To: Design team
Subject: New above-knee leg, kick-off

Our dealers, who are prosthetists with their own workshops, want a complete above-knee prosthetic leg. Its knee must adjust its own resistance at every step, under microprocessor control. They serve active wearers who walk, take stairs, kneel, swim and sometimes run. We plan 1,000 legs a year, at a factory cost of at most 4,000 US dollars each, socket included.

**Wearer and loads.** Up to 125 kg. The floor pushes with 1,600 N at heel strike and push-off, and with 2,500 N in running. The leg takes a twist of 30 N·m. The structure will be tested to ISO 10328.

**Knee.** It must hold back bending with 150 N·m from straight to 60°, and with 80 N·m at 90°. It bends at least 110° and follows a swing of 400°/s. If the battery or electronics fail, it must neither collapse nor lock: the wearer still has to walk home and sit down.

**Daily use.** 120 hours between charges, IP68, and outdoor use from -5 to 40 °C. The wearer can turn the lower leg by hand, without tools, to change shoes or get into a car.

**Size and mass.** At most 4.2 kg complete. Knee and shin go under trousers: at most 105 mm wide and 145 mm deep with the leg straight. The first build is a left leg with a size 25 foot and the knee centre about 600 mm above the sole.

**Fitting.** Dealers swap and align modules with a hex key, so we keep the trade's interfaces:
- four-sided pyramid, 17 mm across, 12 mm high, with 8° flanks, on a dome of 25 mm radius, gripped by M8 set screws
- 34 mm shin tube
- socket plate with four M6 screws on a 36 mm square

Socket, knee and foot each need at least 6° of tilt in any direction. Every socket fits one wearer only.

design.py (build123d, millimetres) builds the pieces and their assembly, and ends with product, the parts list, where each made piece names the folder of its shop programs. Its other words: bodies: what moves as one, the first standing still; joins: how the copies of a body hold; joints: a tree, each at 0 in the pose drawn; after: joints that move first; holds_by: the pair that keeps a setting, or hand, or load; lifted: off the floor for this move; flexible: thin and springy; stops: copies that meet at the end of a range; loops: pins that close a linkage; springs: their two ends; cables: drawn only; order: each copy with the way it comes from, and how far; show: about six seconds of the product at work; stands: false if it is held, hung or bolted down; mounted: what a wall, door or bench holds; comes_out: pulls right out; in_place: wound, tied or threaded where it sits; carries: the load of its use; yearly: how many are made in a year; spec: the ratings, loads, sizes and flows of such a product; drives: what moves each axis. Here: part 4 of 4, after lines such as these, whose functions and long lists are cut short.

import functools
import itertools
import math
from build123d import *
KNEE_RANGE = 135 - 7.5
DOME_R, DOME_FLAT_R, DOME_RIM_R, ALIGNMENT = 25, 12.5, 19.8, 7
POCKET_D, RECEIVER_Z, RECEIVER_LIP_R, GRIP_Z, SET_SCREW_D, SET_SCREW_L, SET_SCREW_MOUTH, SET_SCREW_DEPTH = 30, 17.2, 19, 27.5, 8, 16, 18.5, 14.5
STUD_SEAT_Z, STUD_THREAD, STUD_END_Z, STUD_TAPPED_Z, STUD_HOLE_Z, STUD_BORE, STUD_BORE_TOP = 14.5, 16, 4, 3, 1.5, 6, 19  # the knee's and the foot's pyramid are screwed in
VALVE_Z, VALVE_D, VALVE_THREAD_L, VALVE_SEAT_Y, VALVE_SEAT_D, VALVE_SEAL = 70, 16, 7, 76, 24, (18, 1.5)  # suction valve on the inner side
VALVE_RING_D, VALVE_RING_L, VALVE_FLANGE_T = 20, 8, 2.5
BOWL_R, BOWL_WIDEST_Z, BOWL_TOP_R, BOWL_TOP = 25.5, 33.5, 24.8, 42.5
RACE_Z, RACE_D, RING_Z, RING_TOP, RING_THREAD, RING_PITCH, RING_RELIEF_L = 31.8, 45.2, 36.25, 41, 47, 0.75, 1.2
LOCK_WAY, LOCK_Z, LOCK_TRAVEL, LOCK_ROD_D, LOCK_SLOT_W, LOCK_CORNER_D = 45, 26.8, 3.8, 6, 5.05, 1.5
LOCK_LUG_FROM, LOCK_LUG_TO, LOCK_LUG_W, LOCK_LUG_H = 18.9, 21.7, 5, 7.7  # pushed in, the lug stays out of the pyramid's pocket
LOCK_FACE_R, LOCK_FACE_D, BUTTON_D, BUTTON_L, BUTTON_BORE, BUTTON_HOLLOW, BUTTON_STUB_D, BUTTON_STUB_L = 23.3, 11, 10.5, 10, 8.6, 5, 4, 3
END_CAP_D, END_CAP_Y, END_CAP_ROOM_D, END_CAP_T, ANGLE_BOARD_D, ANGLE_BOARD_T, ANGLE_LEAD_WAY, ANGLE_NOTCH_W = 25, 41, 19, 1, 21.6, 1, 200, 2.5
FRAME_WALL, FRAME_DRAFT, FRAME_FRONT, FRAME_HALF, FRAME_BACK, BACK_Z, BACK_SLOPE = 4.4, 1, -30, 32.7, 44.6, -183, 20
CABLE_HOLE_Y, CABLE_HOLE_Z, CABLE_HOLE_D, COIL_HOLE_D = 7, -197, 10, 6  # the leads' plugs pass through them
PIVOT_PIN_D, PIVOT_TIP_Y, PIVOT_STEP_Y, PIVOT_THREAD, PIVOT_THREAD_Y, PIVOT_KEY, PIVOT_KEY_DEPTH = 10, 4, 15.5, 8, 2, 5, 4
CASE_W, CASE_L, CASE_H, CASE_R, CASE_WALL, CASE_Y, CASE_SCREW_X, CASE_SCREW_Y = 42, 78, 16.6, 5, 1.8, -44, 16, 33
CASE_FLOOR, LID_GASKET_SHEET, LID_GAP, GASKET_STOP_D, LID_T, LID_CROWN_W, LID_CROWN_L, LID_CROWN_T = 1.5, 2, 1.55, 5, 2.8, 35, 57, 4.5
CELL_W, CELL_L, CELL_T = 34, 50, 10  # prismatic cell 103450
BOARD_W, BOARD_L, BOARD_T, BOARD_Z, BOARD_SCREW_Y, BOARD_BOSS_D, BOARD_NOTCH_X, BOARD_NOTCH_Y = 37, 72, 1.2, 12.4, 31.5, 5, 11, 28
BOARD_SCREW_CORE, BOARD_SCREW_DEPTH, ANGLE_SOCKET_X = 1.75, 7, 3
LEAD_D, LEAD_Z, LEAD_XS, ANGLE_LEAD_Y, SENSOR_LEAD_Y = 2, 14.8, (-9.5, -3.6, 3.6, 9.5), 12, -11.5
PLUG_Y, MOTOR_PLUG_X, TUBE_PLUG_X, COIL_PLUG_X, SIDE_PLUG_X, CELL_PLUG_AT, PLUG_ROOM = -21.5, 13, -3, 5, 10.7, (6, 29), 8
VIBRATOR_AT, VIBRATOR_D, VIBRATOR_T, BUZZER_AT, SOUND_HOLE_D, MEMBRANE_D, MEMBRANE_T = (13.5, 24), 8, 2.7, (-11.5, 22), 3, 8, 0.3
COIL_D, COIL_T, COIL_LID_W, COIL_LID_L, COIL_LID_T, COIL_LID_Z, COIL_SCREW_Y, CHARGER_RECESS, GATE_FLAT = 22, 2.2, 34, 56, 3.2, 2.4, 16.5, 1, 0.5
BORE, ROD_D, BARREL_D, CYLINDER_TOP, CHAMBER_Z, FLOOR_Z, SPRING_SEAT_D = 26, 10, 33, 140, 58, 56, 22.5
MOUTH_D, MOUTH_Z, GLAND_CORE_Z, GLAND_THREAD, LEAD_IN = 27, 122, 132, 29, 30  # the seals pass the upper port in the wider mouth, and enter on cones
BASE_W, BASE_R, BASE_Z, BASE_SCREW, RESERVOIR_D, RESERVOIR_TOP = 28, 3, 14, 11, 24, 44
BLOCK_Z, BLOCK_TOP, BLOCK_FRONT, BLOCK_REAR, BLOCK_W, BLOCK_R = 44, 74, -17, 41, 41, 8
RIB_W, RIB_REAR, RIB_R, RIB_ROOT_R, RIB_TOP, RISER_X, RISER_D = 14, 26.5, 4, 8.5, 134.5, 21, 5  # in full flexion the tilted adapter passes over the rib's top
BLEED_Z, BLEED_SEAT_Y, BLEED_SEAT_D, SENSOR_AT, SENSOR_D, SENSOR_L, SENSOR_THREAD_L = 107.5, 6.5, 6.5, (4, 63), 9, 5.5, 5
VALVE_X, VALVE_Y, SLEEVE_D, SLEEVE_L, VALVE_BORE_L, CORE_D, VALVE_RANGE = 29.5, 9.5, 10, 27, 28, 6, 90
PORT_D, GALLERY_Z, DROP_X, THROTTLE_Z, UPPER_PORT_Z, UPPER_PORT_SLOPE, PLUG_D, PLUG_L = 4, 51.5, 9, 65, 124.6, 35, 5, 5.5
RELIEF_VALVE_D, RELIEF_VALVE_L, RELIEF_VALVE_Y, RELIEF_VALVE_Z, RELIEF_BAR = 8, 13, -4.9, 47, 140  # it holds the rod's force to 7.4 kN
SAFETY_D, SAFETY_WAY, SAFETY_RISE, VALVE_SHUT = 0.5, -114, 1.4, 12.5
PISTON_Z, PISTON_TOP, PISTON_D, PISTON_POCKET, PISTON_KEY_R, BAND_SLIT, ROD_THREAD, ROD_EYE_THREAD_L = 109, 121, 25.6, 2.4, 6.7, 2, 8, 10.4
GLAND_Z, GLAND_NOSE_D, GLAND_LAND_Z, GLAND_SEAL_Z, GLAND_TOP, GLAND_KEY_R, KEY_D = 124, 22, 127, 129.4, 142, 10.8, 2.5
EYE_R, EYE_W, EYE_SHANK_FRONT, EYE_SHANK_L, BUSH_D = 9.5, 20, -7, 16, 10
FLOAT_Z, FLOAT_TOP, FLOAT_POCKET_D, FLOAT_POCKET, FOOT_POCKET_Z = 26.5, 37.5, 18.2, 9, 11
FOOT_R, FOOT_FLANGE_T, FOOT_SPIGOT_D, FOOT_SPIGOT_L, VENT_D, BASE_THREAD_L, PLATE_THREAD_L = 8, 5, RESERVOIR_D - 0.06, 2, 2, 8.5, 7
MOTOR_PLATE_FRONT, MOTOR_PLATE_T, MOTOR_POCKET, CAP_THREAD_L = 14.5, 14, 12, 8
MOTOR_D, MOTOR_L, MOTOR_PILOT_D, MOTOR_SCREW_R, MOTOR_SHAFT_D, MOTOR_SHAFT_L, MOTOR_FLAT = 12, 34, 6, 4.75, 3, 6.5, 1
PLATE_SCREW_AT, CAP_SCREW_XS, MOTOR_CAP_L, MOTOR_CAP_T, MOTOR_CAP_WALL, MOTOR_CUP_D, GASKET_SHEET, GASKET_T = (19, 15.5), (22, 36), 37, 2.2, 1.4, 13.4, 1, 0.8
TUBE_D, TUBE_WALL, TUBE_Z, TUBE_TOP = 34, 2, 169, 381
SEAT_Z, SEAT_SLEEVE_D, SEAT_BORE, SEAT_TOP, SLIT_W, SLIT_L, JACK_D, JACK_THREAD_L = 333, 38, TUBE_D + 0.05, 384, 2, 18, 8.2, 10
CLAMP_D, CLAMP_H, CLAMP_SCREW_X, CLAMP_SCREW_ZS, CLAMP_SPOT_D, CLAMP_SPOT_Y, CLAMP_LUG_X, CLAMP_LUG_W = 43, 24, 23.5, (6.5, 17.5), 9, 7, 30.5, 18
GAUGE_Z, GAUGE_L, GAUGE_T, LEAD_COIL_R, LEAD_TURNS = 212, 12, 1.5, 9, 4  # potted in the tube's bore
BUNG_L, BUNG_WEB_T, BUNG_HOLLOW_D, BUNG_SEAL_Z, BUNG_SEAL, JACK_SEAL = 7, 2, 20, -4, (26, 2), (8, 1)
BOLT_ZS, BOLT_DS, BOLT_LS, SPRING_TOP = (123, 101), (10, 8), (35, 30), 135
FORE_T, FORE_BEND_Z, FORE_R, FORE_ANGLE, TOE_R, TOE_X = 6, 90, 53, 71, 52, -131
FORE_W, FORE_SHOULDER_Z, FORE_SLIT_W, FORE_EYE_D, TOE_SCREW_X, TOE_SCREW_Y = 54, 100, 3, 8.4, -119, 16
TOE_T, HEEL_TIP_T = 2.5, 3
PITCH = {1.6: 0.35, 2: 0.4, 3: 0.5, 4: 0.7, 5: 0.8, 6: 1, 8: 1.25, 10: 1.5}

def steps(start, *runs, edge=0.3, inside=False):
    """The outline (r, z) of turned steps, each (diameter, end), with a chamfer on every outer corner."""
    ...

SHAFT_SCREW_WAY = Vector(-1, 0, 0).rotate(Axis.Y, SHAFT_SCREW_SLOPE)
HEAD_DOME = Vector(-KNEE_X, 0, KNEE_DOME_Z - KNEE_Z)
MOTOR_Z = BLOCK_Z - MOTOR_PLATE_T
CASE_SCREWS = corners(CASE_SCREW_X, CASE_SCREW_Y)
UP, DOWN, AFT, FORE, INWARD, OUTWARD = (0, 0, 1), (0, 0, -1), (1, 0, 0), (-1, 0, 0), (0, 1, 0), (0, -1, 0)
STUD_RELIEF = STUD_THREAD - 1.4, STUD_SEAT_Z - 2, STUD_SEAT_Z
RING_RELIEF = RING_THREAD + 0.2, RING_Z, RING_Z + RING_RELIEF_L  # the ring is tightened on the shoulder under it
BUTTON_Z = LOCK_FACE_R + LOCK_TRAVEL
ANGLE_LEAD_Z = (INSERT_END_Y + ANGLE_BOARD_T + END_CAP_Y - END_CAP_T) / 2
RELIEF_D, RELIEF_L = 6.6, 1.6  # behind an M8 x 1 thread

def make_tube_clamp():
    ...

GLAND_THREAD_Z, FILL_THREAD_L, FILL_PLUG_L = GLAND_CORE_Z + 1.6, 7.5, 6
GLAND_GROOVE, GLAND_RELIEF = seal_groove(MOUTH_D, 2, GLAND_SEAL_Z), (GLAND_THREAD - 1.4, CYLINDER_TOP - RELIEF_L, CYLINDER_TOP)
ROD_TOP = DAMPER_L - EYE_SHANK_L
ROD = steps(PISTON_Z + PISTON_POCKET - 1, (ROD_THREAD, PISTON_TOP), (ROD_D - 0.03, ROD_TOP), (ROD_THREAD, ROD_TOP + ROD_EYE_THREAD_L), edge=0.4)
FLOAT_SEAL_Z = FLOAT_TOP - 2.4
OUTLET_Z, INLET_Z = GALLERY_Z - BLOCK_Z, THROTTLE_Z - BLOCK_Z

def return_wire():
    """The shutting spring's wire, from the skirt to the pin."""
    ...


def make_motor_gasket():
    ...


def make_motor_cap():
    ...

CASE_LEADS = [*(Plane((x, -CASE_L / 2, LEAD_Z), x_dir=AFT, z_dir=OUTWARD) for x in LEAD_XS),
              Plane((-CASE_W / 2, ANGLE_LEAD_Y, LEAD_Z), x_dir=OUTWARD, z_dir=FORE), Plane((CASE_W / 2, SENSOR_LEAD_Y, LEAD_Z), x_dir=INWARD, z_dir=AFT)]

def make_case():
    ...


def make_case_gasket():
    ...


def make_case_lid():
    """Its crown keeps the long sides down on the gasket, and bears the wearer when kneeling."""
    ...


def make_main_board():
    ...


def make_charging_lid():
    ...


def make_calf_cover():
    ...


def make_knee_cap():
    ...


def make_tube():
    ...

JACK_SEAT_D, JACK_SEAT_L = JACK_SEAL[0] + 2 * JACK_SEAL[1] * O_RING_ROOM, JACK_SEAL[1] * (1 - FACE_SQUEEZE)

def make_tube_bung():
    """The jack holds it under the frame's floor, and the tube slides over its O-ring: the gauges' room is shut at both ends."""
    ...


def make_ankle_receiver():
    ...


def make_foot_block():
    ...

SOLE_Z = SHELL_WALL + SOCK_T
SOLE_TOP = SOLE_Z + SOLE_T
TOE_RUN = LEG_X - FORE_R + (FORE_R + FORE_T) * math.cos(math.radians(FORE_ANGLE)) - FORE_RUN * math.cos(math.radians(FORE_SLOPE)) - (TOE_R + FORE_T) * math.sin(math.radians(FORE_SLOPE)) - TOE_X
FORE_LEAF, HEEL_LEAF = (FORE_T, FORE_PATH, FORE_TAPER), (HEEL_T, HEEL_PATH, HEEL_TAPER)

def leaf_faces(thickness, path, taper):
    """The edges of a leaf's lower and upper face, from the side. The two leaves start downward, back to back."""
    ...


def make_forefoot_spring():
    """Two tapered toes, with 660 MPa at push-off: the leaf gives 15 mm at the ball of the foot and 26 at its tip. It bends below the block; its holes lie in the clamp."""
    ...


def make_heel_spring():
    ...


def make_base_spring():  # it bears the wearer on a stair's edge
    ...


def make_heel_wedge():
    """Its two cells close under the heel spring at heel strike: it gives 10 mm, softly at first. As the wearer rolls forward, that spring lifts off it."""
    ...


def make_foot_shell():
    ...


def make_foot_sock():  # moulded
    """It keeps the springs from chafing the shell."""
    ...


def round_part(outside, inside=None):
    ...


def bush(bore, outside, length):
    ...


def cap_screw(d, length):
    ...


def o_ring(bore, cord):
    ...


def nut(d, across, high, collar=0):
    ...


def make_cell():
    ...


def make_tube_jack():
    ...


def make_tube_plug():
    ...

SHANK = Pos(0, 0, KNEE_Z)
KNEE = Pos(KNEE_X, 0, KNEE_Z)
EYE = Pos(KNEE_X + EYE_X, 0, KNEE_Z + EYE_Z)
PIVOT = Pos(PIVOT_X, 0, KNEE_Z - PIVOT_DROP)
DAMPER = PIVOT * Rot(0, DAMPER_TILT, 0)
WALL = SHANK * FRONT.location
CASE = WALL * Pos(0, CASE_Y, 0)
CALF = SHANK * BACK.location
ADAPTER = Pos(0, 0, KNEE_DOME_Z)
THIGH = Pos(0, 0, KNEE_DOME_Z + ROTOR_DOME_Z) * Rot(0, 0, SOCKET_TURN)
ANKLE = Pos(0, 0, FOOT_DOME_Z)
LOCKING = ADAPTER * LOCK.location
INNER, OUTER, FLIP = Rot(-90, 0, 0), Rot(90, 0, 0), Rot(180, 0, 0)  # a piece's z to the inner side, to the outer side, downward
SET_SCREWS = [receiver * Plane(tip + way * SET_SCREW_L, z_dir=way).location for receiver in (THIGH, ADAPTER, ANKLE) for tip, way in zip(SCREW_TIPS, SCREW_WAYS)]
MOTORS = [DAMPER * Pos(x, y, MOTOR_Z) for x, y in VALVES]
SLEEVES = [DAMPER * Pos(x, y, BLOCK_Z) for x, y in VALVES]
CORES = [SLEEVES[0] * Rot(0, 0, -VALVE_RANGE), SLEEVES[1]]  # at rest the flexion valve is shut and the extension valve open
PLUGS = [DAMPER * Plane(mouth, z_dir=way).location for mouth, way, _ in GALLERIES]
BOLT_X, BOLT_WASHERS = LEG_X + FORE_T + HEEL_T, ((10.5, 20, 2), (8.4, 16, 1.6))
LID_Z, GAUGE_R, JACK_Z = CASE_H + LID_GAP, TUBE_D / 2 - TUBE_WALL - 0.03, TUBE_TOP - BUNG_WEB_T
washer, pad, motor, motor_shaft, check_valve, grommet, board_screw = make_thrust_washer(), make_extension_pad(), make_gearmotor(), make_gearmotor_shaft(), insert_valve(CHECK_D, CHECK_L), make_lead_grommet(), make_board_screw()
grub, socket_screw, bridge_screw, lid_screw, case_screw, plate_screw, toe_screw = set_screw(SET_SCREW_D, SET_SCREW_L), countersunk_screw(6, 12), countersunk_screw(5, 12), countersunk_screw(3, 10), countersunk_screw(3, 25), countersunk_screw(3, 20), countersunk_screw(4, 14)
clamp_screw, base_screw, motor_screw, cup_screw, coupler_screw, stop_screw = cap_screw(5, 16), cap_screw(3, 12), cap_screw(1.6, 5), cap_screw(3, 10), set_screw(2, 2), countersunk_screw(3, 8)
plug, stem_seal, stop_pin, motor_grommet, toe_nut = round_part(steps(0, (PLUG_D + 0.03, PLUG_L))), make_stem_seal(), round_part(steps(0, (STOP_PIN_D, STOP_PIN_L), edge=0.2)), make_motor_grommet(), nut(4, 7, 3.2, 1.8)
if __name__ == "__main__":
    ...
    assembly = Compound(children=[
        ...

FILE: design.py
        *[place * motor for place in MOTORS],  # Gearmotor
        *[place * Pos(0, 0, -MOTOR_PLATE_T) * motor_shaft for place in CORES],  # Gearmotor shaft
        *[place * Pos(x, 0, MOTOR_PLATE_T - MOTOR_POCKET) * motor_screw for place in MOTORS for x in (-MOTOR_SCREW_R, MOTOR_SCREW_R)],  # Motor screw
        DAMPER * Pos(0, 0, MOTOR_Z - (GASKET_SHEET + GASKET_T) / 2) * make_motor_gasket(),  # Motor gasket-1
        DAMPER * Pos(0, 0, MOTOR_Z - GASKET_T) * make_motor_cap(),  # Motor cap-1
        *[place * Pos(0, 0, -GASKET_T - MOTOR_CAP_L) * motor_grommet for place in MOTORS],  # Motor grommet
        *[DAMPER * Pos(x, 0, MOTOR_Z - GASKET_T - MOTOR_CAP_T) * FLIP * cup_screw for x in CAP_SCREW_XS],  # Motor cap screw
        CASE * make_case(),  # Case-1
        CASE * Pos(0, 0, CASE_FLOOR) * make_cell(),  # Cell-1
        CASE * Pos(0, 0, BOARD_Z) * make_main_board(),  # Main board-1
        *[CASE * Pos(0, y, BOARD_Z + BOARD_T) * board_screw for y in (-BOARD_SCREW_Y, BOARD_SCREW_Y)],  # Board screw
        CASE * Pos(*VIBRATOR_AT, BOARD_Z + BOARD_T) * round_part(steps(0, (VIBRATOR_D, VIBRATOR_T))),  # Vibrator-1
        CASE * Pos(0, 0, CASE_H - (LID_GASKET_SHEET - LID_GAP) / 2) * make_case_gasket(),  # Case gasket-1
        CASE * Pos(0, 0, LID_Z) * make_case_lid(),  # Case lid-1
        *[CASE * Pos(x, y, LID_Z + LID_T) * case_screw for x, y in CASE_SCREWS],  # Case screw
        *[CASE * wall.location * grommet for wall in CASE_LEADS],  # Lead grommet
        CASE * Pos(*BUZZER_AT, LID_Z - MEMBRANE_T) * round_part([(MEMBRANE_D / 2, 0), (MEMBRANE_D / 2, MEMBRANE_T)]),  # Sound membrane-1
        SHANK * make_calf_cover(),  # Calf cover-1
        SHANK * make_knee_cap(),  # Knee cap-1
        CALF * Pos(0, 0, COIL_LID_Z) * make_charging_lid(),  # Charging lid-1
        CALF * round_part(steps(0, (COIL_D, COIL_T), edge=0.2)),  # Charging coil-1
        *[CALF * Pos(0, y, COIL_LID_Z + COIL_LID_T) * lid_screw for y in (-COIL_SCREW_Y, COIL_SCREW_Y)],  # Lid screw
        Pos(0, 0, SEAT_Z) * make_tube_clamp(),  # Tube clamp-1
        *[Pos(CLAMP_SCREW_X, CLAMP_SPOT_Y, SEAT_Z + z) * INNER * clamp_screw for z in CLAMP_SCREW_ZS],  # Clamp screw
        Pos(0, 0, TUBE_TOP) * make_tube_bung(),  # Tube bung-1
        Pos(0, 0, TUBE_TOP + BUNG_SEAL_Z) * o_ring(*BUNG_SEAL),  # Bung seal-1
        Pos(0, 0, JACK_Z + JACK_SEAT_L / 2) * o_ring(*JACK_SEAL),  # Jack seal-1
        Pos(0, 0, JACK_Z) * make_tube_jack(),  # Tube jack-1
        Pos(0, 0, SEAT_TOP) * nut(8, 13, 4),  # Jack nut-1
        Pos(0, 0, JACK_Z) * make_tube_plug(),  # Tube plug-1
        Pos(0, 0, TUBE_Z) * make_tube(),  # Tube-1
        Pos(0, 0, TUBE_Z + 0.6) * o_ring(TUBE_D - 1, 1.5),  # Tube ring-1
        ANKLE * make_ankle_receiver(),  # Ankle receiver-1
        Pos(0, 0, GAUGE_Z) * round_part(*([(r, 0), (r, GAUGE_L)] for r in (GAUGE_R, GAUGE_R - GAUGE_T))),  # Strain gauges-1
        ANKLE * make_foot_block(),  # Foot block-1
        Pos(0, 0, 0) * make_forefoot_spring(),  # Forefoot spring-1
        Pos(0, 0, 0) * make_heel_spring(),  # Heel spring-1
        Pos(BOLT_X, 0, BOLT_ZS[0]) * Rot(0, 90, 0) * bush(*BOLT_WASHERS[0]),  # Upper washer-1
        Pos(BOLT_X, 0, BOLT_ZS[1]) * Rot(0, 90, 0) * bush(*BOLT_WASHERS[1]),  # Lower washer-1
        Pos(BOLT_X + BOLT_WASHERS[0][2], 0, BOLT_ZS[0]) * Rot(0, 90, 0) * cap_screw(BOLT_DS[0], BOLT_LS[0]),  # Upper bolt-1
        Pos(BOLT_X + BOLT_WASHERS[1][2], 0, BOLT_ZS[1]) * Rot(0, 90, 0) * cap_screw(BOLT_DS[1], BOLT_LS[1]),  # Lower bolt-1
        Pos(0, 0, SOLE_Z) * make_base_spring(),  # Base spring-1
        *[Pos(TOE_SCREW_X, y, SOLE_Z) * FLIP * toe_screw for y in (-TOE_SCREW_Y, TOE_SCREW_Y)],  # Toe screw
        *[Pos(TOE_SCREW_X, y, SOLE_TOP + TOE_T) * toe_nut for y in (-TOE_SCREW_Y, TOE_SCREW_Y)],  # Toe nut
        Pos(0, 0, 0) * make_heel_wedge(),  # Heel wedge-1
        Pos(0, 0, 0) * make_foot_sock(),  # Foot sock-1
        Pos(0, 0, 0) * make_foot_shell(),  # Foot shell-1
    ])


# ======== Product


def at(place, x=0, y=0, z=0):
    return [round(v, 3) + 0 for v in (place * Pos(x, y, z)).position]


def way(place, x=0, y=0, z=1):
    return [round(v, 6) + 0 for v in (place * Pos(x, y, z)).position - place.position]


def copies(name, *numbers):
    return [f"{name}-{n}" for n in numbers or (1,)]


def one(*names):
    return [f"{name}-1" for name in names]


def made(name, material, finish, **more):
    return {name: {"folder": name.lower().replace(" ", "_"), "material": material, "finish": finish, **more}}


def thread(male, d, pitch, start, end, x=0):
    return {"male": male, "d": d, "pitch": pitch, "from": [x, 0, start], "to": [x, 0, end]}


def put(names, source, travel):
    return {"put": one(names) if isinstance(names, str) and names[0] != "@" else [names] if isinstance(names, str) else names, "from": list(source), "travel": travel}


def group(name, first, *rest):
    return {"group": name, "steps": [{"put": one(first) if isinstance(first, str) else first}, *rest]}


def pyramid(name, on, moves, place, screw, male):
    """An alignment joint: it tilts on its dome once its four set screws are backed off."""
    tilt = [-ALIGNMENT, ALIGNMENT]
    return {"name": name, "type": "ball", "on": on, "moves": moves, "at": at(place), "axis": UP, "range": {"tilt": tilt, "lean": tilt, "turn": [-3, 3]},
            "after": {f"set screw {screw + n}": BACKED_OFF for n in range(4)}, "holds_by": [f"Set screw-{screw}", male], "lifted": True}


def lead(d, *points, finish="black rubber"):
    return {"d": d, "finish": finish, "through": [list(p) for p in points]}


def down_the_shin(plug_x, hole_x, y):
    """A lead's way from its plug on the main board, out of the case, down the frame's front and in through a hole in it."""
    return [("shank", at(CASE, plug_x, PLUG_Y, LEAD_Z), FALL), ("shank", at(CASE, hole_x, 3 - CASE_L / 2, LEAD_Z), FALL), ("shank", at(CASE, hole_x, -3 - CASE_L / 2, LEAD_Z), FALL), *into_the_frame(y)]


def into_the_frame(y, lift=0):
    return [("shank", at(WALL, -y, CABLE_HOLE_Z + 24, 4.5 + lift), FALL), ("shank", at(WALL, -y, CABLE_HOLE_Z + lift - 1, -1.5), [1, 0, -0.6])]


def motor_lead(hand):
    motor = MOTORS[hand > 0]
    return lead(LEAD_D, *down_the_shin(-hand * MOTOR_PLUG_X, -hand * LEAD_XS[-1], hand * (CABLE_HOLE_Y + 1.2)), ("shank", [4, hand * VALVE_Y, SEAT_TOP + 4.5], [1, 0, 0]),
                ("damper", at(motor, 0, 0, -MOTOR_CAP_L - GASKET_T - 1), way(DAMPER)), ("damper", at(motor, 0, 0, -MOTOR_L), way(DAMPER)))

def sensor_lead():
    """Out of the case's outer side, down the shin, under the lower pivot and up the damper."""
    outward, (x, z), y = way(CASE, 1, 0, 0), SENSOR_AT, -BLOCK_W / 2 - SENSOR_L / 2
    return lead(LEAD_D, ("shank", at(CASE, SIDE_PLUG_X, SENSOR_LEAD_Y, LEAD_Z), outward), ("shank", at(CASE, CASE_W / 2 + 1, SENSOR_LEAD_Y, LEAD_Z), outward),
                ("shank", at(CASE, CASE_W / 2 + 7, SENSOR_LEAD_Y - 12, LEAD_Z - 6), way(CASE, 0, -1, -0.3)), ("shank", at(CASE, CASE_W / 2 - 2, -CASE_L / 2 - 20, 4), way(CASE, -0.2, -1, 0)),
                *into_the_frame(-CABLE_HOLE_Y, 2.5), ("damper", at(DAMPER, 0, -VALVE_Y - 3, -FOOT_R - 6), way(DAMPER, 1, -0.4, 0)), ("damper", at(DAMPER, FOOT_R + 4, -BASE_W / 2 - 4, 2), way(DAMPER)),
                ("damper", at(DAMPER, x, y, BLOCK_Z - 4), way(DAMPER)), ("damper", at(DAMPER, x, y, z - SENSOR_D / 2), way(DAMPER)))


def tube_lead():
    """Coiled, so that the plug draws out of the tube far enough to be plugged in first."""
    low, high, count = GAUGE_Z + GAUGE_L + 12, JACK_Z - 46, 4 * LEAD_TURNS
    rise = (high - low) / (LEAD_TURNS * math.tau * LEAD_COIL_R)
    coil = [("shank", at(place, LEAD_COIL_R), way(place, 0, 1, rise)) for place in (Location((0, 0, low + (high - low) * k / count), (0, 0, 90 * k)) for k in range(count + 1))]
    return lead(LEAD_D, ("shank", [GAUGE_R - GAUGE_T - LEAD_D / 2, 0, GAUGE_Z + GAUGE_L / 2], UP), *coil, ("shank", [0, 0, JACK_Z - 32], UP))


AL, HARD, TITANIUM, STEEL = "aluminium 7075-T6", "stainless steel 420", "titanium grade 5", "stainless steel"
BLACK, COVER_BLACK, LEAF_BLACK, BRIGHT = "black plastic", "#2c2c2e plastic", "#1e2024 anodised aluminium", "polished silver titanium"
STRIDE_LOAD, RUNNING_LOAD = 1600, 2500  # the floor's push on a wearer of 125 kg: 1.3 times the weight at heel strike and push-off, twice in running
ALONG, BACKWARD = way(DAMPER), way(DAMPER, 0, 0, -1)
FACING, BEHIND, FALL = way(WALL), way(WALL, 0, 0, -1), way(WALL, 0, -1, 0)
GEARMOTOR = "coreless DC gear motor 12 mm 64:1, 3.6 V, 0.8 A and 0.1 N m at stall, with magnetic encoder"
BACKED_OFF, BACKED_OUT = 3 * 360, 16 * 360
GROMMETS = copies("Lead grommet", *range(1, len(CASE_LEADS) + 1))
RETURN_TIPS = [return_wire()[end] @ 0 for end in (0, -1)]
SIDEWAYS = ((1, OUTWARD), (2, INWARD))

product = {
    "name": "Above-knee prosthetic leg with a microprocessor-controlled hydraulic knee",
    "yearly": 1000,
    "pieces": {
        **made("Socket", "PA12", "#e6e4dc paint"),
        **made("Socket anchor", TITANIUM, "silver titanium"),
        **made("Socket receiver", TITANIUM, BRIGHT),
        **made("Adapter housing", TITANIUM, "#d2d2c8 paint", threads=[thread(False, RING_THREAD, RING_PITCH, RING_RELIEF[2], BOWL_TOP)]),
        **made("Adapter rotor", HARD, STEEL),
        **made("Adapter ring", "stainless steel 316", STEEL, threads=[thread(True, RING_THREAD, RING_PITCH, RING_Z, RING_TOP)]),
        **made("Lock rod", HARD, STEEL),
        **made("Button", AL, "#26262a anodised aluminium"),
        **made("Button spring", "stainless steel 304", STEEL),
        **made("Knee head", AL, "#4e4c50 anodised aluminium", threads=[thread(False, STUD_THREAD, 1, HEAD_DOME.Z + STUD_TAPPED_Z, HEAD_DOME.Z + STUD_SEAT_Z, HEAD_DOME.X)]),
        **made("Knee shaft", "bearing steel 100Cr6", "chrome"),
        **made("Magnet cup", "brass C360", "brass"),
        **made("Eye pin", HARD, STEEL),
        **made("Frame", "aluminium A356", "#202124 paint"),
        **made("Knee insert", AL, "aluminium"),
        **made("Thrust washer", "acetal (POM)", "white plastic"),
        **made("Bearing cap", "PC", BLACK),
        **made("Sensor cap", "PC", BLACK),
        **made("Angle board", "FR4", "#1c6b3c plastic"),
        **made("Pivot insert", AL, "aluminium"),
        **made("Pivot pin", HARD, STEEL, threads=[thread(True, PIVOT_THREAD, 1, PIVOT_TIP_Y, PIVOT_STEP_Y - RELIEF_L)]),
        **made("Stop bridge", AL, "aluminium"),
        **made("Extension pad", "TPU", "black rubber"),
        **made("Flexion stop", "acetal (POM)", BLACK),
        **made("Cylinder", AL, "#77704f anodised aluminium", threads=[thread(False, GLAND_THREAD, 1, GLAND_THREAD_Z, CYLINDER_TOP)]),
        **made("Cylinder foot", AL, "aluminium", threads=[{**thread(False, PIVOT_THREAD, 1, 0, 0), "from": [0, hand * PIVOT_STEP_Y, 0], "to": [0, hand * PIVOT_THREAD_Y, 0]} for hand in (1, -1)]),
        **made("Gland", AL, "#26262a anodised aluminium", threads=[thread(True, GLAND_THREAD, 1, GLAND_THREAD_Z + 0.4, GLAND_RELIEF[1])]),
        **made("Piston", AL, "aluminium", threads=[thread(False, ROD_THREAD, 1, PISTON_Z + PISTON_POCKET, PISTON_TOP)]),
        **made("Piston rod", HARD, "polished stainless steel", threads=[thread(True, ROD_THREAD, 1, ROD[0][1], PISTON_TOP - RELIEF_L), thread(True, ROD_THREAD, 1, ROD_TOP + RELIEF_L, ROD[-1][1])]),
        **made("Rod eye", AL, "#4a4850 anodised aluminium", threads=[thread(False, ROD_THREAD, 1, -EYE_SHANK_L, -BUSH_D / 2)]),
        **made("Extension spring", "spring steel", "steel"),
        **made("Reservoir piston", AL, "aluminium"),
        **made("Reservoir spring", "stainless steel 304", STEEL),
        **made("Riser plug", AL, "aluminium"),
        **made("Valve sleeve", HARD, STEEL),
        **made("Valve core", HARD, STEEL),
        **made("Shutting spring", "spring steel", "steel"),
        **made("Opening spring", "spring steel", "steel"),
        **made("Coupler", "brass C360", "brass"),
        **made("Motor plate", AL, "aluminium"),
        **made("Motor gasket", "rubber NBR", "black rubber"),
        **made("Motor cap", "PA6-GF30", BLACK),
        **made("Case", "PC-ABS V0", "dark grey plastic"),
        **made("Case gasket", "rubber EPDM", "black rubber"),
        **made("Case lid", "PPS-GF40", "dark grey plastic"),
        **made("Lead grommet", "rubber EPDM", "black rubber"),
        **made("Main board", "FR4", "#1c6b3c plastic"),
        **made("Calf cover", "TPU", COVER_BLACK),
        **made("Knee cap", "TPU", COVER_BLACK),
        **made("Charging lid", "PC-ABS V0", COVER_BLACK),
        **made("Tube clamp", AL, "#26262a anodised aluminium"),
        **made("Tube", AL, "#8f8b7e anodised aluminium"),
        **made("Ankle receiver", TITANIUM, BRIGHT),
        **made("Foot block", AL, "aluminium", threads=[thread(False, STUD_THREAD, 1, STUD_TAPPED_Z, STUD_SEAT_Z)]),
        **made("Forefoot spring", HARD, "blackened steel"),
        **made("Heel spring", AL, LEAF_BLACK),
        **made("Base spring", AL, LEAF_BLACK),
        **made("Heel wedge", "rubber NR", "black rubber"),
        **made("Foot shell", "rubber", "#bf8f68 plastic"),
        **made("Pyramid stud", TITANIUM, BRIGHT, threads=[thread(True, STUD_THREAD, 1, STUD_END_Z, STUD_RELIEF[1])]),
        **made("Tube bung", "acetal (POM)", BLACK),
        **made("Foot sock", "rubber", "black rubber"),
        **made("End pad", "foam", "grey rubber"),
        **made("Valve ring", AL, "aluminium", threads=[thread(False, VALVE_D, 1, 0, -VALVE_RING_L)]),
        **{name: {"bought": size, "finish": STEEL} for name, size in {
            "Socket screw": "ISO10642 M6x12", "Set screw": "ISO4026 M8x16", "Shaft screw": "ISO4026 M5x10", "Eye screw": "ISO7380 M5x8",
            "Bridge screw": "ISO10642 M5x12", "Stop screw": "ISO10642 M3x8", "Coupler screw": "ISO4026 M2x2", "Base screw": "ISO4762 M3x12", "Plate screw": "ISO10642 M3x20", "Motor screw": "ISO4762 M1.6x5",
            "Motor cap screw": "ISO4762 M3x10", "Board screw": "TAPPING 2.2x6.5", "Case screw": "ISO10642 M3x25", "Jack nut": "ISO4035 M8x0.5", "Lid screw": "ISO10642 M3x10",
            "Clamp screw": "ISO4762 M5x16", "Upper washer": "ISO7089 M10", "Lower washer": "ISO7089 M8",
            "Toe screw": "ISO10642 M4x14", "Toe nut": "ISO10511 M4", "Stop pin": "ISO2338 2x8", "Stud pin": "ISO2338 3x22", "Magnet": "MAGNET 6x2.5"}.items()},
        **{name: {"bought": f"ORING {size}", "material": "rubber NBR", "finish": "black rubber"} for name, size in {
            "Gland seal": "23x2", "Reservoir seal": "21x1.5", "Riser seal": "6.5x1", "Tube ring": "33x1.5", "Valve seal": "18x1.5", "Bung seal": "26x2", "Jack seal": "8x1"}.items()},
        **{name: {"bought": what, "material": material, "finish": finish, "grams": grams} for name, (what, material, finish, grams) in {
            "Needle bearing": ("drawn-cup needle bearing HK1210, 12 x 16 x 10", "bearing steel 100Cr6", "steel", 4.6),
            "Shaft seal": ("lip seal G12x16x3 NBR", "rubber NBR", "black rubber", 0.6),
            "Stem seal": ("spring-energised PTFE rotary lip seal 4 x 7 x 2.2 with locking ring, light spring", "PTFE", "white plastic", 0.1),
            "Pivot bush": ("PTFE-lined bronze bush 10 x 12 x 8", "phosphor bronze", "bronze", 2.1),
            "Eye bush": ("PTFE-lined bronze bush 8 x 10 x 20", "phosphor bronze", "bronze", 4.4),
            "Guide bush": ("PTFE-lined bronze bush 10 x 12 x 8", "phosphor bronze", "bronze", 2.1),
            "Wiper": ("polyurethane rod wiper seal 10 x 16 x 3", "TPU", "#5a2420 rubber", 0.7),
            "Rod seal": ("polyurethane U-cup rod seal 10 x 15 x 3.6, 250 bar", "TPU", "blue rubber", 0.4),
            "Piston seal": ("polyurethane glide ring with O-ring, piston seal 26 x 21.1 x 2.2, 250 bar", "TPU", "blue rubber", 0.5),
            "Relief valve": (f"press-in relief valve 8 x 13, opens at {RELIEF_BAR} bar", "stainless steel 316", STEEL, 3.5),
            "Motor grommet": ("split rubber grommet for an 8 mm hole and a 2 mm cable", "rubber EPDM", "black rubber", 0.2),
            "Check valve": ("press-in disc check valve 8.5 x 5.6, 12 l/min, 280 bar", "stainless steel 316", STEEL, 1.8),
            "Gallery plug": ("expander sealing plug 5 x 5.5, 350 bar", "stainless steel 316", STEEL, 0.7),
            "Gearmotor shaft": (GEARMOTOR, "stainless steel 420", STEEL, 0.7),
            "Cell": ("lithium-ion cell 103450, 3.7 V 1800 mAh, with protection circuit and thermistor", "aluminium 3003-H14", "aluminium", 37),
            "Vibrator": ("coin vibration motor 8 mm, 3 V 70 mA", "stainless steel 304", STEEL, 0.8),
            "Charging coil": ("potted Qi receiver module 22 mm: coil, ferrite, holding magnet and controller, regulated 5 V 0.5 A", "copper", "copper", 3),
            "Sound membrane": ("self-adhesive ePTFE acoustic membrane 8 mm, IP68", "PET", "white plastic", 0.03),  # ePTFE on a PET ring that carries the adhesive
            "Tube plug": ("sealed cable plug M8, 6 poles, IP68", "PA6-GF30", "blue plastic", 6),
            "Strain gauges": ("foil strain gauges on a film strip, two full bridges 1000 ohm 3.3 V, potted watertight with their lead", "PET", "copper", 2)}.items()},
        "Guide band": {"bought": "split PTFE-bronze guide band 26 x 23 x 4", "material": "PTFE", "finish": "#6b5a3c plastic", "grams": 1.3, "flexible": True},
        "Tube jack": {"bought": "sealed panel socket M8 with moulded-on lead, 6 poles, IP68 from both sides", "material": "brass C360", "finish": "nickel", "grams": 6, "threads": [thread(True, 8, 0.5, 0, JACK_THREAD_L)]},
        "Gearmotor": {"bought": GEARMOTOR, "material": "stainless steel 304", "finish": STEEL, "grams": 19, "threads": [thread(False, 1.6, 0.35, 0, -3.5, x) for x in (-MOTOR_SCREW_R, MOTOR_SCREW_R)]},
        "Suction valve": {"bought": "manual one-way air valve for suction sockets, M16 x 1", "material": "acetal (POM)", "finish": "white plastic", "grams": 4, "threads": [thread(True, VALVE_D, 1, 0, -VALVE_THREAD_L)]},
        **{name: {"bought": f"DIN 7984 low-head cap screw M{d}x{length}, A4-70", "material": "stainless steel 316", "finish": finish, "grams": grams, "threads": [thread(True, d, PITCH[d], -2 * PITCH[d], -length)]}
           for name, d, length, finish, grams in zip(("Upper bolt", "Lower bolt"), BOLT_DS, BOLT_LS, ("blackened steel", STEEL), (26, 14))},
        "Fill plug": {"bought": "screw plug M6 with hexagon socket and sealing ring", "material": AL, "finish": "#5a2420 anodised aluminium", "grams": 0.8, "threads": [thread(True, 6, 1, 0, -FILL_PLUG_L)]},
        "Bleed screw": {"bought": "self-sealing screw M3x4 with O-ring under its head", "material": "stainless steel 316", "finish": STEEL, "grams": 0.4, "threads": [thread(True, 3, PITCH[3], 0, -4)]},
        "Damper sensor": {"bought": "pressure and temperature sensor M5 with sealing ring, 200 bar, I2C, 3.3 V 1.5 mA", "material": "stainless steel 316", "finish": STEEL, "grams": 3,
                          "threads": [thread(True, 5, PITCH[5], 0, -SENSOR_THREAD_L)]},
    },
    "bodies": {
        "socket": one("Socket", "Valve ring", "Suction valve", "Valve seal", "Socket anchor", "End pad", "Socket receiver") + copies("Socket screw", 1, 2, 3, 4),
        "rotor": one("Adapter rotor"),
        "adapter": one("Adapter housing", "Adapter ring", "Button spring"),
        "lock": one("Lock rod", "Button"),
        "head": one("Knee head", "Pyramid stud", "Stud pin", "Knee shaft", "Shaft screw", "Magnet cup", "Magnet", "Eye pin", "Eye screw") + copies("Thrust washer", 1, 2),
        "shank": one("Frame", "Bearing cap", "Sensor cap", "Angle board", "Stop bridge", "Flexion stop", "Case", "Cell", "Main board", "Vibrator", "Case gasket", "Case lid", "Calf cover", "Knee cap",
                     "Charging lid", "Charging coil", "Tube clamp", "Tube bung", "Bung seal", "Jack seal", "Tube jack", "Tube plug", "Tube", "Tube ring", "Ankle receiver", "Strain gauges", "Jack nut", "Sound membrane")
        + copies("Case screw", 1, 2, 3, 4) + GROMMETS
        + [c for name in ("Knee insert", "Needle bearing", "Shaft seal", "Pivot insert", "Pivot bush", "Bridge screw", "Extension pad", "Stop screw", "Board screw", "Lid screw", "Clamp screw")
           for c in copies(name, 1, 2)],
        "damper": one("Cylinder", "Cylinder foot", "Gland", "Guide bush", "Rod seal", "Wiper", "Gland seal", "Extension spring", "Reservoir spring", "Riser plug", "Riser seal", "Fill plug", "Bleed screw",
                      "Relief valve", "Damper sensor", "Shutting spring", "Opening spring", "Motor plate", "Motor gasket", "Motor cap")
        + [c for name in ("Pivot pin", "Check valve", "Valve sleeve", "Stem seal", "Plate screw", "Gearmotor", "Motor grommet", "Motor cap screw") for c in copies(name, 1, 2)]
        + copies("Base screw", 1, 2, 3, 4) + copies("Motor screw", 1, 2, 3, 4) + copies("Gallery plug", *range(1, len(PLUGS) + 1)),
        "rod": one("Piston", "Piston seal", "Guide band", "Piston rod", "Rod eye", "Eye bush"),
        "float": one("Reservoir piston", "Reservoir seal"),
        **{body: [f"{name}-{n}" for name in ("Valve core", "Stop pin", "Coupler", "Coupler screw", "Gearmotor shaft")] for n, body in ((1, "flexion core"), (2, "extension core"))},
        "foot": one("Foot block", "Forefoot spring", "Heel spring", "Upper washer", "Lower washer", "Upper bolt", "Lower bolt", "Base spring", "Heel wedge", "Foot sock", "Foot shell")
        + copies("Pyramid stud", 2) + copies("Stud pin", 2) + copies("Toe screw", 1, 2) + copies("Toe nut", 1, 2),
        **{f"set screw {n}": [f"Set screw-{n}"] for n in range(1, len(SET_SCREWS) + 1)},
    },
    # glue: epoxy in the socket, the frame and the tube; contact cement on foam and rubber; retaining compound on small metal seats; silicone under the bearing caps; foam tape under cell, coil and vibrator.
    # Metal threads, the piston's and the pivot pins' too, have threadlocker, which no join names
    "joins": [
        *([f"{a}-1", f"{b}-1", how] for a, b, how in [
            ("Socket anchor", "Socket", "glue"), ("End pad", "Socket", "glue"), ("Valve ring", "Socket", "glue"), ("Adapter ring", "Adapter housing", "glue"), ("Button", "Lock rod", "glue"),
            ("Magnet cup", "Knee shaft", "glue"), ("Magnet", "Magnet cup", "glue"), ("Bearing cap", "Knee insert", "glue"),
            ("Guide bush", "Gland", "press"), ("Wiper", "Gland", "press"), ("Eye bush", "Rod eye", "press"), ("Relief valve", "Cylinder", "press"),
            ("Cell", "Case", "glue"), ("Vibrator", "Main board", "glue"), ("Charging coil", "Frame", "glue"), ("Knee cap", "Bearing cap", "snap"), ("Knee cap", "Sensor cap", "snap"),
            ("Tube clamp", "Frame", "clamp"), ("Frame", "Tube", "clamp"), ("Sound membrane", "Case lid", "glue"),
            ("Ankle receiver", "Tube", "glue"), ("Tube ring", "Tube", "press"), ("Strain gauges", "Tube", "glue"),
            ("Heel wedge", "Base spring", "glue"), ("Foot shell", "Base spring", "snap")]),
        *([f"{a}-{n}", f"{b}-{n if paired else 1}", how] for n in (1, 2) for a, b, paired, how in [
            ("Knee insert", "Frame", False, "glue"), ("Pivot insert", "Frame", False, "glue"), ("Needle bearing", "Knee insert", True, "press"), ("Shaft seal", "Knee insert", True, "press"),
            ("Extension pad", "Stop bridge", False, "press"), ("Pivot bush", "Pivot insert", True, "press"), ("Check valve", "Cylinder", False, "press"),
            ("Valve sleeve", "Cylinder", False, "press"), ("Stem seal", "Valve sleeve", True, "press"), ("Stop pin", "Valve core", True, "press"), ("Motor grommet", "Motor cap", False, "snap")]),
        *([c, "Cylinder-1", "press"] for c in copies("Gallery plug", *range(1, len(PLUGS) + 1))),
        ["Motor plate-1", "Cylinder-1", "glue"],  # flange sealant under the screws, which keeps water from the motors
        ["Tube plug-1", "Tube jack-1", "press"],  # it latches, and pulls off by hand
        ["Stud pin-1", "Knee head-1", "press"], ["Stud pin-2", "Foot block-1", "press"],
        ["Sensor cap-1", "Knee insert-2", "glue"], ["Angle board-1", "Knee insert-2", "glue"],
    ],
    "joints": [
        pyramid("socket pyramid", "socket", "rotor", THIGH, 1, "Adapter rotor-1"),
        {"name": "turntable", "type": "hinge", "on": "rotor", "moves": "adapter", "at": at(ADAPTER, 0, 0, RING_Z), "axis": UP, "after": {"button": LOCK_TRAVEL}, "holds_by": ["Lock rod-1", "Adapter rotor-1"]},
        {"name": "button", "type": "slide", "on": "adapter", "moves": "lock", "at": at(LOCKING, 0, 0, LOCK_LUG_TO), "axis": way(LOCKING, 0, 0, -1), "range": [0, LOCK_TRAVEL]},
        pyramid("knee pyramid", "adapter", "head", ADAPTER, 5, "Pyramid stud-1"),
        {"name": "knee", "type": "hinge", "on": "head", "moves": "shank", "at": at(KNEE), "axis": OUTWARD, "range": [0, KNEE_RANGE], "holds_by": "load", "lifted": True},
        {"name": "damper pivot", "type": "hinge", "on": "shank", "moves": "damper", "at": at(PIVOT), "axis": INWARD},
        {"name": "stroke", "type": "slide", "on": "damper", "moves": "rod", "at": at(DAMPER, 0, 0, GLAND_Z), "axis": ALONG},
        {"name": "reservoir", "type": "slide", "on": "damper", "moves": "float", "at": at(DAMPER, 0, 0, FLOAT_SEAL_Z), "axis": ALONG, "range": [BASE_Z + FOOT_SPIGOT_L - FLOAT_Z, RESERVOIR_TOP - FLOAT_TOP], "holds_by": "load"},  # the oil moves it with the rod
        *({"name": f"{kind} valve", "type": "hinge", "on": "damper", "moves": f"{kind} core", "at": at(place, 0, 0, INLET_Z), "axis": axis, "range": [0, VALVE_RANGE]}
          for kind, place, axis in zip(("flexion", "extension"), SLEEVES, (ALONG, BACKWARD))),
        pyramid("foot pyramid", "shank", "foot", ANKLE, 9, "Pyramid stud-2"),
        *({"name": f"set screw {n + 1}", "type": "screw", "on": ("socket", "adapter", "shank")[n // 4], "moves": f"set screw {n + 1}", "at": at(place), "axis": way(place),
           "pitch": PITCH[SET_SCREW_D], "range": [0, BACKED_OUT], "comes_out": True} for n, place in enumerate(SET_SCREWS)),
    ],
    "stops": [
        {"joint": "knee", "at": 0, "between": one("Knee head", "Extension pad")},
        {"joint": "knee", "at": KNEE_RANGE, "between": one("Knee head", "Flexion stop")},
        {"joint": "button", "at": 0, "between": one("Lock rod", "Adapter housing")},
        {"joint": "button", "at": LOCK_TRAVEL, "between": one("Button", "Adapter housing")},
        {"joint": "reservoir", "at": RESERVOIR_TOP - FLOAT_TOP, "between": one("Reservoir piston", "Cylinder")},
        {"joint": "reservoir", "at": BASE_Z + FOOT_SPIGOT_L - FLOAT_Z, "between": one("Reservoir piston", "Cylinder foot")},
        *({"joint": f"{kind} valve", "at": end, "between": [f"Stop pin-{n}", f"Valve sleeve-{n}"]} for n, kind in ((1, "flexion"), (2, "extension")) for end in (0, VALVE_RANGE)),
    ],
    "loops": [{"between": ["rod", "head"], "at": at(EYE), "axis": INWARD}],
    "springs": [
        {"copy": "Extension spring-1", "from": ["damper", at(DAMPER, 0, 0, FLOOR_Z)], "to": ["rod", at(DAMPER, 0, 0, PISTON_Z + PISTON_POCKET)]},
        {"copy": "Reservoir spring-1", "from": ["damper", at(DAMPER, 0, 0, FOOT_POCKET_Z)], "to": ["float", at(DAMPER, 0, 0, FLOAT_Z + FLOAT_POCKET)]},
        {"copy": "Button spring-1", "from": ["adapter", at(LOCKING, 0, 0, LOCK_FACE_R)], "to": ["lock", at(LOCKING, 0, 0, BUTTON_Z + BUTTON_HOLLOW)]},
        {"copy": "Shutting spring-1", "from": ["damper", at(SLEEVES[0], *RETURN_TIPS[0])], "to": ["flexion core", at(SLEEVES[0], *RETURN_TIPS[1])]},
        {"copy": "Opening spring-1", **{end: [body, at(SLEEVES[1], tip.Y, tip.X, tip.Z)] for end, body, tip in zip(("from", "to"), ("damper", "extension core"), RETURN_TIPS)}},
    ],
    # No motor moves the knee: the wearer does, and the two valve motors set how hard the damper brakes it.
    "drives": [{"joint": f"{kind} valve", "by": [f"Gearmotor-{n}", f"Gearmotor shaft-{n}"], "rated": 0.04, "peak": 0.1, "speed": 1100, "brake": False} for n, kind in ((1, "flexion"), (2, "extension"))],
    # Rails: VBAT, 3.7 V from the cell, 1.8 A at the peak, feeds the motor bridges, the vibrator and the regulator.
    #        3.3 V from the regulator, 10 mA, feeds processor and radio, inertial chip, bridge converter, watchdog and buzzer.
    #        3.3 V through Q2, 30 mA, feeds gauges, encoders, angle board and damper sensor. It is off while the leg rests; the inertial chip wakes it, and it then takes 4 ms to rise.
    #        5 V from the Qi receiver, 0.25 A, feeds the charger, which reads the cell's thermistor and stops under 0 and over 45 C.
    # A day of five hours' walking and 5000 strides takes 290 mAh: 175 for the electronics awake, 110 for the motors, 5 asleep.
    # Flexion and extension motors, each with its encoder: a MOSFET bridge each (4 A), J2 and J3, a six-core lead each, slack under the lower pivot.
    # Tube gauges: ADS1220, J4, a six-core lead to the jack, and the tube's own from its plug. Qi receiver: J5. Knee angle: I2C, J6. Vibrator: Q1, J7. Cell and thermistor: BT1.
    # Damper sensor: I2C, J8. Its pressure gives the braking moment; from 75 C the knee warns, and at 85 C it lets the valves go to rest.
    # There is no stop button and no brake. Without power, or 0.1 s after the processor hangs, the bridges let go: the springs open the extension valve,
    # and shut the flexion valve down to its safety orifice. The knee then straightens freely, and yields slowly under the wearer, who can walk, go down stairs and sit.
    # The encoders count from those stops, and take their zero there at every step.
    "cables": [
        motor_lead(-1),
        motor_lead(1),
        sensor_lead(),
        lead(LEAD_D, *down_the_shin(TUBE_PLUG_X, LEAD_XS[1], CABLE_HOLE_Y - 1.2), ("shank", [0, 0, JACK_Z + JACK_THREAD_L], DOWN)),
        lead(LEAD_D, *down_the_shin(COIL_PLUG_X, LEAD_XS[2], 1.2 - CABLE_HOLE_Y), ("shank", [12, -3, SEAT_TOP + 7], AFT), ("shank", at(CALF, 0, -8, -11), way(CALF, 0, 1, 0)),
             ("shank", at(CALF, 0, 0, -FRAME_WALL), way(CALF)), ("shank", at(CALF), way(CALF))),
        lead(LEAD_D, ("shank", at(CASE, -SIDE_PLUG_X, ANGLE_LEAD_Y, LEAD_Z), INWARD), ("shank", at(CASE, -CASE_W / 2 - 1, ANGLE_LEAD_Y, LEAD_Z), INWARD),
             ("shank", at(KNEE, -32, ANGLE_LEAD_Z - 3.5, -20), [1, 0.3, 0.8]),
             *(("shank", at(KNEE * Rot(0, -ANGLE_LEAD_WAY, 0), r, y, 0), way(Rot(0, -ANGLE_LEAD_WAY, 0), -1, 0, 0)) for r, y in ((END_CAP_D / 2 + 2, ANGLE_LEAD_Z), (END_CAP_ROOM_D / 2 - 1, ANGLE_LEAD_Z), (ANGLE_SOCKET_X, ANGLE_LEAD_Z - 0.5)))),
        *(lead(0.8, ("shank", at(CASE, CELL_PLUG_AT[0] + x, CELL_L / 2, BOARD_Z - 3), way(CASE, 0, 1, 0)), ("shank", at(CASE, CELL_PLUG_AT[0] + x, BOARD_L / 2 + 0.6, BOARD_Z + BOARD_T / 2), FACING),
               ("shank", at(CASE, CELL_PLUG_AT[0] + x, CELL_PLUG_AT[1], LEAD_Z), FALL), finish=f"{colour} rubber")
          for x, colour in ((-1, "red"), (0, "black"), (1, "yellow"))),
        lead(0.8, ("shank", at(CASE, VIBRATOR_AT[0], VIBRATOR_AT[1] - VIBRATOR_D / 2, LEAD_Z), way(CASE, 0, -1, 0)), ("shank", at(CASE, VIBRATOR_AT[0], VIBRATOR_AT[1] - VIBRATOR_D / 2 - PLUG_ROOM, LEAD_Z), way(CASE, 0, -1, 0)), finish="red rubber"),
        tube_lead(),
    ],
    "order": [
        {"put": one("Frame")},
        *(step for n, side in SIDEWAYS for step in (
            group(f"knee bearing {n}", [f"Knee insert-{n}"], put([f"Needle bearing-{n}"], -Vector(side), 16), put([f"Shaft seal-{n}"], -Vector(side), 6)),
            put(f"@knee bearing {n}", side, 20), group(f"pivot bearing {n}", [f"Pivot insert-{n}"], put([f"Pivot bush-{n}"], side, 10)), put(f"@pivot bearing {n}", side, 20))),
        group("bung", "Tube bung", put("Bung seal", DOWN, 6), put("Jack seal", DOWN, 8), put("Tube jack", DOWN, 18)),
        put("@bung", DOWN, 62),
        put("Jack nut", UP, 8),
        put("Charging coil", way(CALF), 10),
        group("stops", "Stop bridge", put(copies("Extension pad", 1, 2), way(WALL, 0, 1, 0), 10), put("Flexion stop", BEHIND, 10), put(copies("Stop screw", 1, 2), BEHIND, 14)),
        put("@stops", way(WALL, 0, 1, 0), 60),
        put(copies("Bridge screw", 1, 2), FACING, 16),
        group("damper", "Cylinder",
              put(["Check valve-1"], ALONG, 95), put("Relief valve", ALONG, 100), put(["Check valve-2"], BACKWARD, 50),
              group("riser plug", "Riser plug", put("Riser seal", BACKWARD, 6)), put("@riser plug", BACKWARD, 45),
              *(put([f"Gallery plug-{n + 1}"], way(place, 0, 0, -1), 20) for n, place in enumerate(PLUGS)),
              *(step for n in (1, 2) for step in (
                  group(f"valve {n}", [f"Valve sleeve-{n}"], put([f"Valve core-{n}"], ALONG, 40), put([f"Stem seal-{n}"], BACKWARD, 14), put([f"Stop pin-{n}"], way(CORES[n - 1], 0, 1, 0), 10)),
                  put(f"@valve {n}", BACKWARD, 60))),
              put(one("Shutting spring", "Opening spring"), BACKWARD, 35),
              put("Extension spring", ALONG, 90),
              group("gland", "Gland", put("Guide bush", BACKWARD, 10), put("Rod seal", ALONG, 12), put("Wiper", ALONG, 6), put("Gland seal", BACKWARD, 10)),
              group("eye", "Rod eye", put("Eye bush", OUTWARD, 24)),
              group("piston", "Piston", put("Piston seal", ALONG, 6), put("Guide band", BACKWARD, 9)),
              group("rod", "Piston rod", put("@eye", ALONG, 15), put("@gland", BACKWARD, 40), put("@piston", BACKWARD, 14)),
              put("@rod", ALONG, 40),
              group("float", "Reservoir piston", put("Reservoir seal", ALONG, 6)),
              put("@float", BACKWARD, 35),
              put("Reservoir spring", BACKWARD, 30),
              put("Cylinder foot", BACKWARD, 10),
              put(copies("Base screw", 1, 2, 3, 4), BACKWARD, 25),
              put(one("Damper sensor", "Bleed screw"), OUTWARD, 20),
              put("Fill plug", ALONG, 70),
              *(group(f"motor {n}", [f"Gearmotor-{n}", f"Gearmotor shaft-{n}"], put([f"Coupler-{n}"], ALONG, 8), put([f"Coupler screw-{n}"], way(CORES[n - 1], 1, 0, 0), 6)) for n in (1, 2)),
              group("motors", "Motor plate", put("@motor 1", BACKWARD, 14), put("@motor 2", BACKWARD, 14), put(copies("Motor screw", 1, 2, 3, 4), ALONG, 18)),
              put("@motors", BACKWARD, 60),
              put(copies("Plate screw", 1, 2), BACKWARD, 60),
              put("Motor gasket", BACKWARD, 50),
              put("Motor cap", BACKWARD, 50),
              put(copies("Motor cap screw", 1, 2), BACKWARD, 50),
              put(copies("Motor grommet", 1, 2), BACKWARD, 6)),
        put("@damper", ALONG, 230),
        *(put([f"Pivot pin-{n}"], side, 30) for n, side in SIDEWAYS),
        group("head", "Knee head", put("Pyramid stud", UP, 14), put("Stud pin", AFT, 55), *(put([f"Thrust washer-{n}"], side, 4) for n, side in SIDEWAYS)),
        put("@head", UP, 45),
        group("shaft", "Knee shaft", put("Magnet cup", INWARD, 10), put("Magnet", INWARD, 5)),
        put("@shaft", INWARD, 75),
        put("Shaft screw", SHAFT_SCREW_WAY, 40),
        put("Eye pin", OUTWARD, 55),
        put("Eye screw", INWARD, 25),
        put("Angle board", INWARD, 5),
        put("Sensor cap", INWARD, 8),
        put("Bearing cap", OUTWARD, 8),
        # Every lead is there by now: each is plugged in and laid in its grommet before the case is shut
        group("electronics", "Case", put("Cell", FACING, 20), put("Main board", FACING, 10), put(copies("Board screw", 1, 2), FACING, 14), put("Vibrator", FACING, 10)),
        put("@electronics", FACING, 10),
        put(GROMMETS, FACING, 8),
        put("Case gasket", FACING, 10),
        group("case lid", "Case lid", put("Sound membrane", BEHIND, 5)),
        put("@case lid", FACING, 10),
        put(copies("Case screw", 1, 2, 3, 4), FACING, 35),
        put("Tube clamp", DOWN, 25),
        put("Tube plug", DOWN, 50),
        group("gauged tube", "Tube", put("Strain gauges", DOWN, 60)),
        group("tube", "Ankle receiver", put("@gauged tube", UP, 40), put("Tube ring", UP, 215)),
        put("@tube", DOWN, 55),
        put(copies("Clamp screw", 1, 2), INWARD, 22),
        put("Knee cap", FORE, 90),
        put("Calf cover", DOWN, 420),
        put("Charging lid", way(CALF), 10),
        put(copies("Lid screw", 1, 2), way(CALF), 14),

        group("foot", "Foot block", put(["Pyramid stud-2"], UP, 14), put(["Stud pin-2"], AFT, 35),
              put("Forefoot spring", AFT, 160), put("Heel spring", AFT, 30), put(one("Upper washer", "Lower washer"), AFT, 40), put(one("Upper bolt", "Lower bolt"), AFT, 45),
              put("Heel wedge", DOWN, 30), put("Base spring", DOWN, 10), put(copies("Toe screw", 1, 2), DOWN, 20), put(copies("Toe nut", 1, 2), UP, 10),
              *({"put": [copy], "in_place": "opened"} for copy in one("Foot sock", "Foot shell"))),  # stretched on, toe first
        put("@foot", DOWN, 25),
        *(put([f"Set screw-{n + 1}"], way(SET_SCREWS[n]), 20) for n in (8, 9, 10, 11)),
        group("adapter", "Adapter housing", {"put": one("Lock rod"), "path": [list(Vector(way(LOCKING)) * -23), [0, 0, 22]]}, put("Button spring", way(LOCKING), 16), put("Button", way(LOCKING), 10),
              put("Adapter rotor", UP, 15), put("Adapter ring", UP, 30)),
        put("@adapter", UP, 25),
        *(put([f"Set screw-{n + 1}"], way(SET_SCREWS[n]), 20) for n in (4, 5, 6, 7)),
        group("suction valve", "Suction valve", put("Valve seal", OUTWARD, 10)),
        group("socket", "Socket", put("Socket anchor", UP, 250), put("End pad", UP, 250), put("Socket receiver", DOWN, 10), put(copies("Socket screw", 1, 2, 3, 4), DOWN, 35), put("Valve ring", INWARD, 12),
              put("@suction valve", INWARD, 12)),
        put("@socket", UP, 25),
        *(put([f"Set screw-{n + 1}"], way(SET_SCREWS[n]), 20) for n in (0, 1, 2, 3)),
    ],
    "show": [
        {"move": {"flexion valve": 22, "knee": 15}, "seconds": 0.5},
        {"move": {"knee": 0}, "seconds": 0.5},
        {"move": {"flexion valve": VALVE_RANGE, "knee": 65}, "seconds": 0.8},
        {"move": {"flexion valve": 0, "extension valve": 60, "knee": 0}, "seconds": 0.8},
        {"move": {"flexion valve": 26, "extension valve": 0, "knee": 125}, "seconds": 1.3},
        {"move": {"knee": 90, "button": LOCK_TRAVEL}, "seconds": 0.5},
        {"move": {"turntable": 90}, "seconds": 0.6},
        {"move": {"turntable": 0}, "seconds": 0.5},
        {"move": {"button": 0, "flexion valve": 0, "knee": 0}, "seconds": 1},
    ],
    "stands": False, "mounted": one("Socket"),  # it is worn on the thigh
    "carries": [{"on": one("Foot shell"), "newtons": RUNNING_LOAD, "way": UP}],
    "spec": {
        "grams": 3400,  # 2.9 kg without the socket; 0.5 kg for the socket is an estimate
        "volts": 3.7, "ip": 68, "run_hours": 120,
        "loads": [{"in": "Cylinder-1", "bar": RELIEF_BAR},  # 150 N m of braking at the knee from 0 to 60 degrees, and 80 at 90
                  {"on": "Forefoot spring-1", "newtons": STRIDE_LOAD, "way": UP, "at": [round(TOE_X + TOE_RUN), TOE_SCREW_Y, SOLE_TOP]},  # push-off, on the ball of the foot
                  {"on": "Heel spring-1", "newtons": STRIDE_LOAD, "way": UP, "at": at(Plane.XZ.location, *leaf_faces(*HEEL_LEAF)[0][2] @ 0.75)}],  # heel strike, through the wedge
        "flows": [{"of": "oil", "bar": RELIEF_BAR, "in": at(DAMPER, *chamber), "out": at(DAMPER, RISER_X / 2, 0, GALLERY_Z), "open": {f"{kind} valve": wide}, "shut": {f"{kind} valve": shut}, "bore": 2}
                  for kind, chamber, wide, shut in (("flexion", (0, 0, THROTTLE_Z), VALVE_RANGE, VALVE_SHUT), ("extension", (RISER_X, 0, BLOCK_TOP), 0, VALVE_RANGE - VALVE_SHUT))],
    },
}
